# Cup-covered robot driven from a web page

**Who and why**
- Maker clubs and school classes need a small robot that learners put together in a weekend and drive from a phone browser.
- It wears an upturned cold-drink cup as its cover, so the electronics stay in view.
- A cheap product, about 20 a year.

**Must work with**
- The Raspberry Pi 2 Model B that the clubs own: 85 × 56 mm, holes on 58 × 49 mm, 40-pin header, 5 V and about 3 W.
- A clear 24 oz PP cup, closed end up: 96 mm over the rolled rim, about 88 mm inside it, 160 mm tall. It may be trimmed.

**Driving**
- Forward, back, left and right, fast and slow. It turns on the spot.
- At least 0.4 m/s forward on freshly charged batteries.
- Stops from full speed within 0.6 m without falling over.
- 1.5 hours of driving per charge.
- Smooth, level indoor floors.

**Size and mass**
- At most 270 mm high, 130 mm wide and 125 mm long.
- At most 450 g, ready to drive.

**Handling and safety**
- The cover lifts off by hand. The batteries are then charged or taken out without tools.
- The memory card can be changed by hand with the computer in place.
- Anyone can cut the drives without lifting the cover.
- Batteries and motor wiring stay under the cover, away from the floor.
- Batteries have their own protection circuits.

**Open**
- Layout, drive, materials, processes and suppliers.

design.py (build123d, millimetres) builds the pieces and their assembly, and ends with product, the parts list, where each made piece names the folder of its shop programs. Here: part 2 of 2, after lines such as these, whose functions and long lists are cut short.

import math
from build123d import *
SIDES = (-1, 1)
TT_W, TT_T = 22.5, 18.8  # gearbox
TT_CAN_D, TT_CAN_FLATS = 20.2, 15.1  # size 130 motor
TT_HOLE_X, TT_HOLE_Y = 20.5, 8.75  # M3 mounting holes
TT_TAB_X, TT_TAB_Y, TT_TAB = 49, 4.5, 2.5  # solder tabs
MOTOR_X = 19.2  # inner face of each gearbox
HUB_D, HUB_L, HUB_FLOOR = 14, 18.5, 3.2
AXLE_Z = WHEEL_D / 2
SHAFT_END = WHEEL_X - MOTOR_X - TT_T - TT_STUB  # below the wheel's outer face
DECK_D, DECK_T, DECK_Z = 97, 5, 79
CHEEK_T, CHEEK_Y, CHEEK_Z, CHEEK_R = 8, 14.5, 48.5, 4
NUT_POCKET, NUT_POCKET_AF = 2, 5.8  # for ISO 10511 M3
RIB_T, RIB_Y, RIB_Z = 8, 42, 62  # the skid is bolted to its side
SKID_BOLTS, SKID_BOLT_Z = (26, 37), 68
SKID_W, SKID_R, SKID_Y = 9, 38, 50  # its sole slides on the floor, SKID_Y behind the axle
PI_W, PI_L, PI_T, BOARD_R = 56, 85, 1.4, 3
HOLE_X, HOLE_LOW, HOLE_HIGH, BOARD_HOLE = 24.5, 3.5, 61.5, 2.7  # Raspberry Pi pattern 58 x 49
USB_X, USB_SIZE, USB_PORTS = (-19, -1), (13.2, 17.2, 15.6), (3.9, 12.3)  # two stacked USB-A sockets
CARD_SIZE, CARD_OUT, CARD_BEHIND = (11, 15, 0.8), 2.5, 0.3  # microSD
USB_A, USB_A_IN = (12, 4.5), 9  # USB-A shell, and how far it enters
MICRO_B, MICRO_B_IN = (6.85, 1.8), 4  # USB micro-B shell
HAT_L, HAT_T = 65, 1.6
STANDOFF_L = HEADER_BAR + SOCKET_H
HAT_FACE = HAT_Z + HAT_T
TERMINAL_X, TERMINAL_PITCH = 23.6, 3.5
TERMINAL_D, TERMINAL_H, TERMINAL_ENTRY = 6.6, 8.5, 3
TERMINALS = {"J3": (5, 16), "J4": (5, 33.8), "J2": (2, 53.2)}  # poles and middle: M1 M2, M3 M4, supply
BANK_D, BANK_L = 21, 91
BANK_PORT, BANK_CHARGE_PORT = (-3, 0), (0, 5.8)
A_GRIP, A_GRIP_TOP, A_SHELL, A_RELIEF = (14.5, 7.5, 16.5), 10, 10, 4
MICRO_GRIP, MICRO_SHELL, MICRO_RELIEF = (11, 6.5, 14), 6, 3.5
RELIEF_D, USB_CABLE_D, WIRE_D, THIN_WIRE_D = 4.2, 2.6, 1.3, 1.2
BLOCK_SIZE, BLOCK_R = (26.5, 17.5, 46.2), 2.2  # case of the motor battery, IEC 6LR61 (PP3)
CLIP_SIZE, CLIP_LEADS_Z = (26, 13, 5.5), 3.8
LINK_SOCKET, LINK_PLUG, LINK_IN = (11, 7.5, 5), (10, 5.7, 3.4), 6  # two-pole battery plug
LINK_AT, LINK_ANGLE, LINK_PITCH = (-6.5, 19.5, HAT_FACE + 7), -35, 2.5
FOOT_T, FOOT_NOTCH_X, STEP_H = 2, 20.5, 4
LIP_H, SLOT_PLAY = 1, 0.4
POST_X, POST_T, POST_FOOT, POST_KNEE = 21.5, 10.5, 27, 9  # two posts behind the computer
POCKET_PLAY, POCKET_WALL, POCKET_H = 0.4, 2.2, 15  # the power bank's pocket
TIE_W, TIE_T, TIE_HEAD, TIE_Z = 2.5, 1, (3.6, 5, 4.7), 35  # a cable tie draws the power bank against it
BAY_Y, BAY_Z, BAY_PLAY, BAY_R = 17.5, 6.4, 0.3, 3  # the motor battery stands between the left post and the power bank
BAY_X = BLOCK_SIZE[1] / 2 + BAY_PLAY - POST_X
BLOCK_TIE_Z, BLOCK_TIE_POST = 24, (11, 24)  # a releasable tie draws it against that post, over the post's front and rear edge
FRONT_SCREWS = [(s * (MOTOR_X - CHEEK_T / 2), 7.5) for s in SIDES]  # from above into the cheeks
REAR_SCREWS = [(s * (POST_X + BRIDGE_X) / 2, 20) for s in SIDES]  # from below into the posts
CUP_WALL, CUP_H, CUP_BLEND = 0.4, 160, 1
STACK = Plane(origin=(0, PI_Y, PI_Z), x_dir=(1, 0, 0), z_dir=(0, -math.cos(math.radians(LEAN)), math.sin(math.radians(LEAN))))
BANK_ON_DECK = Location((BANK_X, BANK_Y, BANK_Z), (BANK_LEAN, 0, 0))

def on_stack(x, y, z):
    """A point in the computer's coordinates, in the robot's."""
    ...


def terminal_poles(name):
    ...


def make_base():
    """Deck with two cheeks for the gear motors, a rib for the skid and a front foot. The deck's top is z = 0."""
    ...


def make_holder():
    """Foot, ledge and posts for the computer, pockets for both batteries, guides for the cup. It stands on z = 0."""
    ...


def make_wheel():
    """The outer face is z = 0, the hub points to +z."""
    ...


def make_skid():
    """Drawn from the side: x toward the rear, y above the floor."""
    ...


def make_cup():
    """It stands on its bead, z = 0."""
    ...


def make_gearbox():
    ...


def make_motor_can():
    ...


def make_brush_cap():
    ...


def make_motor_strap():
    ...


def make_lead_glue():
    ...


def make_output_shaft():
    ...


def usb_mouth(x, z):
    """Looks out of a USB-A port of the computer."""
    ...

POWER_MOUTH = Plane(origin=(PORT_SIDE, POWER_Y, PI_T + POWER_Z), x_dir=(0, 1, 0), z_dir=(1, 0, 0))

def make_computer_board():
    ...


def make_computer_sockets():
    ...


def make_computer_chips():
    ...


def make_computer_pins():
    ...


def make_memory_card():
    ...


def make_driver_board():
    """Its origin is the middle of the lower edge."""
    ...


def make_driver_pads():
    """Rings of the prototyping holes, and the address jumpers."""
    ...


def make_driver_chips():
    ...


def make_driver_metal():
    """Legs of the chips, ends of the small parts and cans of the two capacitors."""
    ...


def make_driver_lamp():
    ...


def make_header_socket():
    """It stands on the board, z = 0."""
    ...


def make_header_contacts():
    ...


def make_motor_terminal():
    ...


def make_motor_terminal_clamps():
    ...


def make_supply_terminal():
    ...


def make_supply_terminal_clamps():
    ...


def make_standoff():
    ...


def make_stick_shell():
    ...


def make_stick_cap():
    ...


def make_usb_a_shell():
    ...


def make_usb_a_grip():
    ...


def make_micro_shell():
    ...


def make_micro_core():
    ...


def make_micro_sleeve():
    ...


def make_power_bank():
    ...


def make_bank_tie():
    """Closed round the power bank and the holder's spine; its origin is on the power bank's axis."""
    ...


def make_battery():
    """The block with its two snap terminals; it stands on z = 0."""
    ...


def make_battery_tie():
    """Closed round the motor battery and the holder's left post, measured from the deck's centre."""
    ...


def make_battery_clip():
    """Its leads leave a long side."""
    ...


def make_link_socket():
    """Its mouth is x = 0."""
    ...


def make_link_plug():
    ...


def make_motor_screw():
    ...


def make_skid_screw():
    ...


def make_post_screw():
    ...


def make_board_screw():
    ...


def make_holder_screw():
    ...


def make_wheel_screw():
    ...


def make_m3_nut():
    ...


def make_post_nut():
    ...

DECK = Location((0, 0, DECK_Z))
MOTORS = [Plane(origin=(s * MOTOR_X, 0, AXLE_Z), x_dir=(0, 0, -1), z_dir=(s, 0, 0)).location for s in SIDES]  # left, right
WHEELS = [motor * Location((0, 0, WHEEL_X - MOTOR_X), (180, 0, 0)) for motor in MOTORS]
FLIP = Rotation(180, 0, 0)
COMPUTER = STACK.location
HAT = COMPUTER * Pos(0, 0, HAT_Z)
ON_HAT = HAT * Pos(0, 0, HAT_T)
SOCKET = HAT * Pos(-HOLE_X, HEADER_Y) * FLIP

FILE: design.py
TERMINAL = {name: HAT * Pos(TERMINAL_X, middle, HAT_T) for name, (_, middle) in TERMINALS.items()}
STICK = COMPUTER * usb_mouth(USB_X[1], USB_PORTS[0]).location * Pos(0, 0, -USB_A_IN)
MICRO_PLUG = COMPUTER * POWER_MOUTH.location * Pos(0, 0, -MICRO_B_IN)
BANK = DECK * BANK_ON_DECK
A_PLUG = BANK * Pos(*BANK_PORT, BANK_L - USB_A_IN)
BLOCK = DECK * Location((BAY_X, BAY_Y, BAY_Z), (0, 0, 90))
CLIP = BLOCK * Pos(0, 0, BLOCK_SIZE[2])
LINK = COMPUTER * Location(LINK_AT, (0, 0, LINK_ANGLE))
RIGHT, LEFT, UP, DOWN, AHEAD = (1, 0, 0), (-1, 0, 0), (0, 0, 1), (0, 0, -1), (0, -1, 0)
FRONT, BEHIND = tuple(STACK.z_dir), tuple(-STACK.z_dir)  # square to the boards
BANK_WAY = tuple(Plane(BANK).z_dir)


# ---------------------------------------------------------------- wiring


def at(place, x, y, z):
    return tuple((place * Pos(x, y, z)).position)


def cable(d, colour, leaves, points, arrives):
    """A cable through points; between its ends it heads from each point's neighbour to the next."""
    spots = [Vector(p) for p in points]
    ways = [Vector(leaves), *[(b - a).normalized() + (c - b).normalized() for a, b, c in zip(spots, spots[1:], spots[2:])], Vector(arrives)]
    return {"d": d, "finish": f"{colour} plastic", "through": [["frame", list(p), list(w.normalized())] for p, w in zip(spots, ways)]}


def over_boards(*points):
    return [on_stack(*p) for p in points]


def clamp_of(name, pole):
    """Inside a terminal's cage, and at its mouth."""
    x, y = terminal_poles(name)[pole]
    return over_boards((x, y, HAT_FACE + TERMINAL_ENTRY), (x + TERMINAL_D / 2, y, HAT_FACE + TERMINAL_ENTRY))


def tab_of(side, front):
    """A motor's solder tab."""
    return (side * (MOTOR_X + (TT_T + TT_CAN_FLATS) / 2 + TT_TAB - 0.8), -TT_TAB_Y if front else TT_TAB_Y, AXLE_Z + TT_TAB_X + 0.2)


LINK_WAY = tuple(Plane(LINK).x_dir)
LINK_IN_X, LINK_OUT_X = LINK_IN - LINK_PLUG[0], LINK_SOCKET[0]
CLIP_LEADS = [at(CLIP, s * 1.2, CLIP_SIZE[1] / 2, CLIP_LEADS_Z) for s in SIDES]

# Supply rails
#   5 V, 1 A: power bank (lithium cell with its own protection) -> white USB lead -> computer's micro-B socket -> Wi-Fi stick.
#   7.4 V, 0.3 A driving and 1.7 A with both motors jammed: PP3 block (0.6 Ah, about two hours of driving; its own protection opens on a short)
#     -> snap clip -> two-pole plug -> red and black leads -> supply terminal -> the driver board's reverse guard -> both TB6612.
#   3.3 V, 20 mA: computer -> pin 1 of the 2 x 20 header -> all logic of the driver board. I2C and ground come through the same header.
# Drives
#   Left motor: terminal M4, yellow and orange leads. Right motor: terminal M3, likewise. Each has one channel of a TB6612.
#   Their ratings are the motor's at 6 V; the pulse width ends at 70 %, which is 5.9 V from a full block. A jammed motor draws 0.85 A;
#     a channel bears 1.2 A and shuts off when hot. Against a wall the wheels spin first, at about 0.02 N m.
#   There are no brakes, encoders, sensors or stop button. Without the computer's 3.3 V the bridges are off, so the micro-B plug,
#     which is outside the cup, cuts the drives.
# Stability
#   Both batteries stand behind the axle, and the skid is solid. The 375 g lie 7.5 behind the axle and 96 high, 15 % of them on the skid:
#     the skid lifts at 0.8 m/s2 of braking or on a downward slope of 4.5 degrees; backward the robot tips at 24 degrees.
#   The base's front foot, 2 clear of the floor, catches a nod forward.
#   The controller ramps the speed at 0.5 m/s2 (0.5 m to stop from 0.69 m/s), backs at 0.3 m/s at most, and never shorts the motors.
#   It is for smooth, level floors, on which the skid's friction is 0.4 or less; on rubber or carpet the skid digs in when it backs.
CABLES = [
    cable(USB_CABLE_D, "white", BANK_WAY, [at(A_PLUG, 0, 0, A_SHELL + A_GRIP[2] + A_RELIEF), (4.5, 21, 211), (2.5, 11, 220.5), (-2.5, 1, 212.5), (-8, 3.5, 200),
          (-15, 12, 186), (-21, 17, 173), (-30.5, 13, 154), (-34, 0, 128), (-37, -10, 104), (-36, -17, 93),
          (-32, -25.5, 88), (-24.5, -32.5, 87), (-12, -39.5, 85), (0, -41.5, 84), (12, -39.5, 85), (24.5, -32.5, 87), (33.5, -23.5, 88),
          (39.5, -18.5, 94), (40.5, -17, 104), (39, -17.5, 116.5), (36.5, -9, 125.5), (35.5, 0.5, 124),
          (38, 5.5, 116), (43, 6.5, 110), (50, 6, 106.5), (55.5, 3.5, 104), (57.5, -2, 102.5), (55.5, -7, 101.2),
          at(MICRO_PLUG, 0, 0, MICRO_SHELL + MICRO_GRIP[2] + 2 + MICRO_RELIEF)], LEFT),
    cable(WIRE_D, "yellow", RIGHT, [*clamp_of("J4", 4), *over_boards((31.5, 43, 16), (33.5, 56.5, 13), (28.5, 69.5, 15), (21, 70.5, 20), (13, 68, 20),
          (6, 61, 20), (0, 56.5, 22), (-6, 54, 25), (-13, 51, 24), (-21, 45, 22), (-27, 36, 20), (-30, 25, 17), (-31, 10, 12)), (-35.5, -10, 90),
          tab_of(-1, True)], (0, 0.5, -1)),
    cable(WIRE_D, "orange", RIGHT, [*clamp_of("J4", 3), *over_boards((31.5, 39.5, 15.5), (34, 56.5, 9.5), (28, 62.5, 17), (20, 64.5, 19.5),
          (12, 62, 18.5), (4, 57, 18.5), (-3, 52, 18.5), (-9, 48, 19), (-16, 41, 19), (-22, 33, 19), (-26.5, 25, 19), (-31, 18, 18), (-34, 8, 8)),
          (-37, -1, 90), tab_of(-1, False)], (0, 0.5, -1)),
    cable(WIRE_D, "yellow", RIGHT, [*clamp_of("J4", 1), *over_boards((31.3, 33.5, 17.5), (30.5, 43, 17.5), (29.5, 59, 11), (27, 67, 23.5), (15, 66.5, 23),
          (5, 65, 23), (-2, 58, 21), (-2.5, 51, 21), (0, 42, 21.5), (6, 29, 22.5), (15, 16, 23), (22, 8, 24), (29.5, 2.5, 19), (34.5, -0.5, 11)),
          (37, 0, 88), tab_of(1, False)], (0, 0.6, -1)),
    cable(WIRE_D, "orange", RIGHT, [*clamp_of("J4", 0), *over_boards((32, 29.5, 16.5), (32, 43, 17), (30.5, 55, 21), (27, 60, 26.5), (19, 63, 25.5),
          (11, 64.5, 25), (1, 62, 25), (-4, 56, 23), (-5, 48, 22), (-2, 37, 22), (3, 27, 22.5), (12, 16, 23), (21, 6, 23), (30, -1, 19)),
          (36, -12, 88), tab_of(1, True)], (0, 1, -1)),
    cable(THIN_WIRE_D, "red", LEFT, [CLIP_LEADS[0], (-24, 19, 140), (-22.5, 22, 147), (-15, 20, 158), *over_boards((-11.5, 82.5, -4.5), (-11, 88.5, 4.5),
          (-11, 88, 15.5), (-6, 81.5, 26), (-2, 75, 27), (-4.5, 65.5, 24), (-5, 54.5, 28), (-13, 48, 28), (-15.5, 38, 24), (-14.5, 27, 22)),
          at(LINK, LINK_IN_X, -LINK_PITCH / 2, 0)], LINK_WAY),
    cable(THIN_WIRE_D, "black", LEFT, [CLIP_LEADS[1], (-24, 21, 140), (-21.5, 23.5, 147), (-13, 20.5, 158), *over_boards((-10, 82, -4.5), (-9.5, 88.5, 4.5),
          (-10, 89, 17), (-6, 83, 24), (-4, 75, 26.5), (-4, 65, 27), (-6.5, 55, 27), (-10, 46, 26), (-12.5, 37, 24), (-12.5, 28, 22)),
          at(LINK, LINK_IN_X, LINK_PITCH / 2, 0)], LINK_WAY),
    cable(WIRE_D, "red", LINK_WAY, [at(LINK, LINK_OUT_X, -LINK_PITCH / 2, 0), *over_boards((10, 8, 27), (18, 5, 27), (24.5, 10.5, 24.5),
          (35, 18.5, 12.5), (32, 31.5, 12.5), (32.5, 48, 10.5), (31, 53.5, 15.5)), *clamp_of("J2", 1)[::-1]], LEFT),
    cable(WIRE_D, "black", LINK_WAY, [at(LINK, LINK_OUT_X, LINK_PITCH / 2, 0), *over_boards((12, 12.5, 25), (21.5, 13, 26), (31, 17, 18.5),
          (32.5, 26.5, 17), (35, 39, 7.5), (31, 50, 15)), *clamp_of("J2", 0)[::-1]], LEFT),
]

if __name__ == "__main__":
    wheel, gearbox, can, cap, strap, shaft = make_wheel(), make_gearbox(), make_motor_can(), make_brush_cap(), make_motor_strap(), make_output_shaft()
    motor_screw, skid_screw, holder_screw, wheel_screw = make_motor_screw(), make_skid_screw(), make_holder_screw(), make_wheel_screw()
    post_screw, board_screw, nut, standoff = make_post_screw(), make_board_screw(), make_m3_nut(), make_standoff()
    terminal, clamps, glue = make_motor_terminal(), make_motor_terminal_clamps(), make_lead_glue()
    motor_holes = [motor * Pos(-TT_HOLE_X, s * TT_HOLE_Y) for motor in MOTORS for s in SIDES]
    assembly = Compound(children=[
        DECK * make_base(),  # Base-1
        DECK * make_holder(),  # Holder-1
        DECK * make_cup(),  # Cup-1
        Plane.YZ.offset(-SKID_W / 2).location * make_skid(),  # Skid-1
        *[place * wheel for place in WHEELS],  # Wheel
        HAT * make_driver_board(),  # Driver board-1
        ON_HAT * make_driver_pads(),  # Driver pads-1
        ON_HAT * make_driver_chips(),  # Driver chips-1
        ON_HAT * make_driver_metal(),  # Driver metal-1
        ON_HAT * make_driver_lamp(),  # Driver lamp-1
        *[motor * gearbox for motor in MOTORS],  # Gearbox
        *[motor * can for motor in MOTORS],  # Motor can
        *[motor * cap for motor in MOTORS],  # Brush cap
        *[motor * strap for motor in MOTORS],  # Motor strap
        *[motor * shaft for motor in MOTORS],  # Output shaft
        *[motor * glue for motor in MOTORS],  # Lead glue
        COMPUTER * make_computer_board(),  # Computer board-1
        COMPUTER * make_computer_sockets(),  # Computer sockets-1
        COMPUTER * make_computer_chips(),  # Computer chips-1
        COMPUTER * make_computer_pins(),  # Computer pins-1
        COMPUTER * Pos(0, -CARD_OUT, -CARD_BEHIND) * make_memory_card(),  # Memory card-1
        SOCKET * make_header_socket(),  # Header socket-1
        SOCKET * make_header_contacts(),  # Header contacts-1
        *[TERMINAL[name] * terminal for name in ("J3", "J4")],  # Motor terminal
        *[TERMINAL[name] * clamps for name in ("J3", "J4")],  # Motor terminal clamps
        TERMINAL["J2"] * make_supply_terminal(),  # Supply terminal-1
        TERMINAL["J2"] * make_supply_terminal_clamps(),  # Supply terminal clamps-1
        STICK * make_stick_shell(),  # Wi-Fi stick shell-1
        STICK * make_stick_cap(),  # Wi-Fi stick cap-1
        BANK * make_power_bank(),  # Power bank-1
        A_PLUG * make_usb_a_shell(),  # USB-A plug shell-1
        A_PLUG * make_usb_a_grip(),  # USB-A plug grip-1
        MICRO_PLUG * make_micro_shell(),  # Micro plug shell-1
        MICRO_PLUG * make_micro_core(),  # Micro plug core-1
        MICRO_PLUG * make_micro_sleeve(),  # Micro plug sleeve-1
        BANK * Pos(0, 0, TIE_Z) * make_bank_tie(),  # Bank tie-1
        BLOCK * make_battery(),  # Motor battery-1
        DECK * Pos(0, 0, BLOCK_TIE_Z) * make_battery_tie(),  # Battery tie-1
        CLIP * make_battery_clip(),  # Battery clip-1
        LINK * make_link_socket(),  # Battery lead socket-1
        LINK * make_link_plug(),  # Battery lead plug-1
        *[hole * Pos(0, 0, TT_T) * motor_screw for hole in motor_holes],  # Motor screw
        *[hole * Pos(0, 0, NUT_POCKET - CHEEK_T) * FLIP * nut for hole in motor_holes],  # M3 nut
        *[Location((SKID_W / 2, y, SKID_BOLT_Z), (0, 90, 0)) * skid_screw for y in SKID_BOLTS],  # Skid screw
        *[Location((NUT_POCKET - RIB_T - SKID_W / 2, y, SKID_BOLT_Z), (0, -90, 0)) * nut for y in SKID_BOLTS],  # M3 nut
        *[DECK * Pos(x, y, FOOT_T) * holder_screw for x, y in FRONT_SCREWS],  # Holder screw
        *[DECK * Pos(x, y, -DECK_T) * FLIP * holder_screw for x, y in REAR_SCREWS],  # Holder screw
        *[place * Pos(0, 0, SHAFT_END - HUB_FLOOR) * FLIP * wheel_screw for place in WHEELS],  # Wheel screw
        *[COMPUTER * Pos(HOLE_X, y, PI_T) * standoff for y in (HOLE_LOW, HOLE_HIGH)],  # Standoff
        *[HAT * Pos(HOLE_X, y, HAT_T) * board_screw for y in (HOLE_LOW, HOLE_HIGH)],  # Board screw
        COMPUTER * Pos(HOLE_X, HOLE_LOW) * FLIP * board_screw,  # Board screw-3
        COMPUTER * Pos(-HOLE_X, HOLE_HIGH, PI_T) * post_screw,  # Post screw-1
        COMPUTER * Pos(HOLE_X, HOLE_HIGH, -POST_T) * FLIP * post_screw,  # Post screw-2
        COMPUTER * Pos(-HOLE_X, HOLE_HIGH, -POST_T) * FLIP * make_post_nut(),  # Post nut-1
    ])

    def bought(name, material, finish, grams, **more):
        return {"bought": name, "material": material, "finish": finish, "grams": grams, **more}

    def copies(name, *numbers):
        return [f"{name}-{n}" for n in numbers]

    def gear_motor(n):
        return [f"{part}-{n}" for part in ("Gearbox", "Motor can", "Brush cap", "Motor strap", "Output shaft")]

    TT = "TT gear motor 1:48, 3-6 V, 200 rpm, 1 A stalled, shaft on both sides"
    PI = "Raspberry Pi 2 model B single-board computer, 5 V 3 W"
    MOTOR_HAT = "Adafruit 2348 DC and stepper motor HAT, driver module with PCA9685 and two TB6612, 5-12 V, 4 x 1.2 A"
    HEADER = "GPIO socket strip for a HAT, 2 x 20 at 2.54 mm, 8.5 high"
    FIVE_POLES, TWO_POLES = (f"terminal block, {n} poles, pcb 3.5 mm, 1 mm2, 6 A" for n in (5, 2))
    WIFI = "USB Wi-Fi nano adapter 802.11n, 5 V 0.5 W"
    USB_A_END, MICRO_END = (f"USB plug, {end}, moulded on a 2.6 mm cable, 2 A" for end in ("USB-A", "micro-B"))
    PP3 = "lithium-ion battery in a PP3 block, 7.4 V 0.6 Ah, 2 A, with protection circuit and thermistor"
    RED, GREEN = "#d3232c plastic", "#17a53a plastic"

    product = {
        "name": "CupBot two-wheeled robot",
        "yearly": 20,
        "pieces": {
            "Base": {"folder": "base", "material": "PETG", "finish": RED},
            "Holder": {"folder": "holder", "material": "PETG", "finish": RED},
            "Wheel": {"folder": "wheel", "material": "PETG", "finish": RED},
            "Skid": {"folder": "skid", "material": "PLA", "finish": GREEN},
            "Cup": bought("cold-drink cup 24 oz, clear PP, rolled rim", "PP", "clear", 16, flexible=True),
            "Gearbox": bought(TT, "abs", "#e6c012 plastic", 11),
            "Motor can": bought(TT, "zinc steel", "zinc steel", 15.5),
            "Brush cap": bought(TT, "nylon", "#ece6d2 plastic", 1.5),
            "Motor strap": bought(TT, "pc", "clear", 0.4, flexible=True),
            "Output shaft": bought(TT, "nylon", "white plastic", 1),
            "Lead glue": bought("hot-melt glue, EVA resin, from an 11 mm stick", "EVA resin", "#e9e4cf plastic", 1.2),
            "Computer board": bought(PI, "FR4", "#1c7a45 paint", 16),
            "Computer sockets": bought(PI, "nickel steel", "nickel", 20),
            "Computer chips": bought(PI, "epoxy", "black plastic", 5),
            "Computer pins": bought(PI, "brass", "gold", 0.95),
            "Memory card": bought("microSD card 16 GB", "epoxy", "black plastic", 0.3),
            "Driver board": bought(MOTOR_HAT, "FR4", "#124a70 paint", 11),
            "Driver pads": bought(MOTOR_HAT, "copper", "gold", 0.2),
            "Driver chips": bought(MOTOR_HAT, "epoxy", "black plastic", 0.6),
            "Driver metal": bought(MOTOR_HAT, "aluminium", "tin", 0.6),
            "Driver lamp": bought(MOTOR_HAT, "epoxy", "green led", 0.01),
            "Header socket": bought(HEADER, "pbt", "black plastic", 2.5),
            "Header contacts": bought(HEADER, "phosphor bronze", "tin", 0.5),
            "Motor terminal": bought(FIVE_POLES, "pa66", "#1673c4 plastic", 0.9),
            "Motor terminal clamps": bought(FIVE_POLES, "brass", "tin", 0.85),
            "Supply terminal": bought(TWO_POLES, "pa66", "#1673c4 plastic", 0.4),
            "Supply terminal clamps": bought(TWO_POLES, "brass", "tin", 0.35),
            "Wi-Fi stick shell": bought(WIFI, "nickel steel", "nickel", 1.5),
            "Wi-Fi stick cap": bought(WIFI, "abs", "black plastic", 0.6),
            "Power bank": bought("USB power bank 5 V 1 A, 2600 mAh lithium-ion, with protection circuit and thermistor", "aluminium", "#2b8fd0 paint", 68),
            "USB-A plug shell": bought(USB_A_END, "nickel steel", "nickel", 1.3),
            "USB-A plug grip": bought(USB_A_END, "pvc", "white plastic", 3),
            "Micro plug shell": bought(MICRO_END, "nickel steel", "nickel", 0.3),
            "Micro plug core": bought(MICRO_END, "pvc", "white plastic", 1.3),
            "Micro plug sleeve": bought(MICRO_END, "aluminium", "#0d6fb8 paint", 0.8),
            "Bank tie": bought("cable tie 2.5 x 160, nylon, 80 N", "pa66", "natural white nylon", 0.3, flexible=True),
            "Motor battery": bought(PP3, "abs case with cells", "#1f5f9e paint", 30),
            "Battery tie": bought("releasable cable tie 2.5 x 150, nylon, 80 N", "pa66", "natural white nylon", 0.3, flexible=True),
            "Battery clip": bought("PP3 battery snap clip, T type, with leads", "pvc", "black plastic", 2.4),
            "Battery lead socket": bought("wire-to-wire connector socket, 2 poles, 2.5 mm, keyed, 3 A", "pa66", "black plastic", 0.5),
            "Battery lead plug": bought("wire-to-wire connector plug, 2 poles, 2.5 mm, keyed, 3 A", "pa66", "black plastic", 0.4),
            "Standoff": bought("hexagon standoff M2.5 x 11, female-female, 5 across flats, brass", "brass", "brass", 1.6,
                               threads=[{"male": False, "d": 2.5, "pitch": 0.45, "from": [0, 0, 0], "to": [0, 0, STANDOFF_L]}]),
            "Motor screw": {"bought": "ISO7045 M3x30"},
            "Skid screw": {"bought": "ISO7045 M3x20"},
            "Post screw": {"bought": "ISO7045 M2.5x16"},
            "Board screw": {"bought": "ISO7045 M2.5x6"},
            "Holder screw": {"bought": "TAPPING 2.9x13"},
            "Wheel screw": {"bought": "TAPPING 2.2x9.5"},
            "M3 nut": {"bought": "ISO10511 M3"},
            "Post nut": {"bought": "ISO10511 M2.5"},
        },
        "bodies": {
            "frame": ["Base-1"],
            "left wheel": ["Output shaft-1", "Wheel-1", "Wheel screw-1"],
            "right wheel": ["Output shaft-2", "Wheel-2", "Wheel screw-2"],
        },
        "joins": [
            ["Cup-1", "Holder-1", "clamp"],
            ["Computer chips-1", "Computer board-1", "solder"],
            *[["Bank tie-1", part, "tie"] for part in ("Power bank-1", "Holder-1")],
            *[["Battery tie-1", part, "tie"] for part in ("Motor battery-1", "Holder-1")],
            *[[f"Lead glue-{n}", f"Brush cap-{n}", "glue"] for n in (1, 2)],
            # Sprung studs and contacts hold the next six, and they pull apart by hand; the header's contacts grip its pins likewise
            ["Battery clip-1", "Motor battery-1", "press"],
            ["Battery lead plug-1", "Battery lead socket-1", "press"],
            ["Memory card-1", "Computer sockets-1", "press"],
            ["Wi-Fi stick shell-1", "Computer sockets-1", "press"],
            ["Micro plug shell-1", "Computer sockets-1", "press"],
            ["USB-A plug shell-1", "Power bank-1", "press"],
            *[[part, "Driver board-1", "solder"] for part in ("Header contacts-1", "Supply terminal clamps-1", *copies("Motor terminal clamps", 1, 2))],
        ],
        "joints": [{"name": name, "type": "hinge", "on": "frame", "moves": name, "at": [s * (MOTOR_X + TT_T / 2), 0, AXLE_Z], "axis": RIGHT}
                   for name, s in zip(("left wheel", "right wheel"), SIDES)],
        "drives": [{"joint": name, "by": [f"Gearbox-{n}", f"Output shaft-{n}"], "rated": 0.02, "peak": 0.08, "speed": 1200, "brake": False}
                   for n, name in enumerate(("left wheel", "right wheel"), 1)],
        "rolls": {"along": AHEAD, "wheels": [["left wheel", "Wheel-1"], ["right wheel", "Wheel-2"]]},
        "cables": CABLES,
        # Leads are soldered before the glue, and clamped and plugged before the cup; the USB lead and its plugs are one cable
        "order": [
            {"put": ["Base-1"]},
            {"put": ["Holder-1"], "from": UP, "travel": 20},
            {"put": copies("Holder screw", 1, 2), "from": UP, "travel": 80},
            {"put": copies("Holder screw", 3, 4), "from": DOWN, "travel": 45},
            {"put": copies("M3 nut", 1, 2), "path": [[5, 0, 0], [0, 0, -20]]},
            {"put": copies("M3 nut", 3, 4), "path": [[-5, 0, 0], [0, 0, -20]]},
            {"put": ["Skid-1"], "from": DOWN, "travel": 40},
            {"put": copies("Skid screw", 1, 2), "from": RIGHT, "travel": 60},
            {"put": copies("M3 nut", 5, 6), "from": LEFT, "travel": 45},
            {"put": gear_motor(1), "from": DOWN, "travel": 60},
            {"put": copies("Motor screw", 1, 2), "from": LEFT, "travel": 40},
            {"put": gear_motor(2), "from": DOWN, "travel": 60},
            {"put": copies("Motor screw", 3, 4), "from": RIGHT, "travel": 40},
            *[{"put": [copy], "in_place": "poured"} for copy in copies("Lead glue", 1, 2)],
            {"put": ["Wheel-1"], "from": LEFT, "travel": 20},
            {"put": ["Wheel screw-1"], "from": LEFT, "travel": 25},
            {"put": ["Wheel-2"], "from": RIGHT, "travel": 20},
            {"put": ["Wheel screw-2"], "from": RIGHT, "travel": 25},
            {"put": ["Power bank-1"], "from": BANK_WAY, "travel": 60},
            {"put": ["Bank tie-1"], "in_place": "tied"},
            {"group": "computer", "steps": [
                {"put": ["Computer board-1", "Computer sockets-1", "Computer chips-1", "Computer pins-1"]},
                {"put": ["Memory card-1"], "from": tuple(-STACK.y_dir), "travel": 20},
                {"put": ["Standoff-1"], "from": FRONT, "travel": 20},
                {"put": ["Board screw-3"], "from": BEHIND, "travel": 15}]},
            {"put": ["@computer"], "path": [list(STACK.y_dir * (LIP_H + 0.1)), list(STACK.z_dir * 50)]},
            {"put": ["Post screw-1"], "from": FRONT, "travel": 35},
            {"put": ["Post nut-1"], "from": BEHIND, "travel": 25},
            {"put": ["Standoff-2"], "from": FRONT, "travel": 20},
            {"put": ["Post screw-2"], "from": BEHIND, "travel": 30},
            {"group": "driver", "steps": [
                {"put": ["Driver board-1", "Driver pads-1", "Driver chips-1", "Driver metal-1", "Driver lamp-1"]},
                {"put": ["Header socket-1", "Header contacts-1"], "from": BEHIND, "travel": 10},
                {"put": ["Motor terminal-1", "Motor terminal clamps-1"], "from": FRONT, "travel": 10},
                {"put": ["Motor terminal-2", "Motor terminal clamps-2"], "from": FRONT, "travel": 15},
                {"put": ["Supply terminal-1", "Supply terminal clamps-1"], "from": FRONT, "travel": 15}]},
            {"put": ["@driver"], "from": FRONT, "travel": 40},
            {"put": copies("Board screw", 1, 2), "from": FRONT, "travel": 25},
            {"put": ["Motor battery-1"], "path": [[0, 0, POCKET_H - BAY_Z + 1], [0, 30, 0]]},
            {"put": ["Battery tie-1"], "in_place": "tied"},
            {"put": ["Battery clip-1"], "path": [[0, 0, 5], [0, 30, 0]]},
            {"put": ["USB-A plug shell-1", "USB-A plug grip-1"], "from": BANK_WAY, "travel": 25},
            {"put": ["Wi-Fi stick shell-1", "Wi-Fi stick cap-1"], "path": [list(STACK.y_dir * (USB_A_IN + 1)), [0, 0, 20]]},
            {"put": ["Micro plug shell-1", "Micro plug core-1", "Micro plug sleeve-1"], "from": RIGHT, "travel": 30},
            {"group": "battery lead", "steps": [
                {"put": ["Battery lead socket-1"]},
                {"put": ["Battery lead plug-1"], "from": [-v for v in LINK_WAY], "travel": 12}]},
            {"put": ["@battery lead"], "from": FRONT, "travel": 30},
            {"put": ["Cup-1"], "from": UP, "travel": 125},  # its cut-out, marked and cut with scissors beforehand, passes over the micro-B plug
        ],
        "show": [
            {"light": True, "seconds": 0.5},
            {"move": {"roll": 100}, "seconds": 1.5},  # slow
            {"move": {"roll": 400}, "seconds": 2},  # fast
            {"move": {"roll": 0}, "seconds": 2.3},  # back
        ],
        "spec": {"grams": 400, "size": [None, None, DECK_Z + CUP_H], "volts": 7.4},
    }
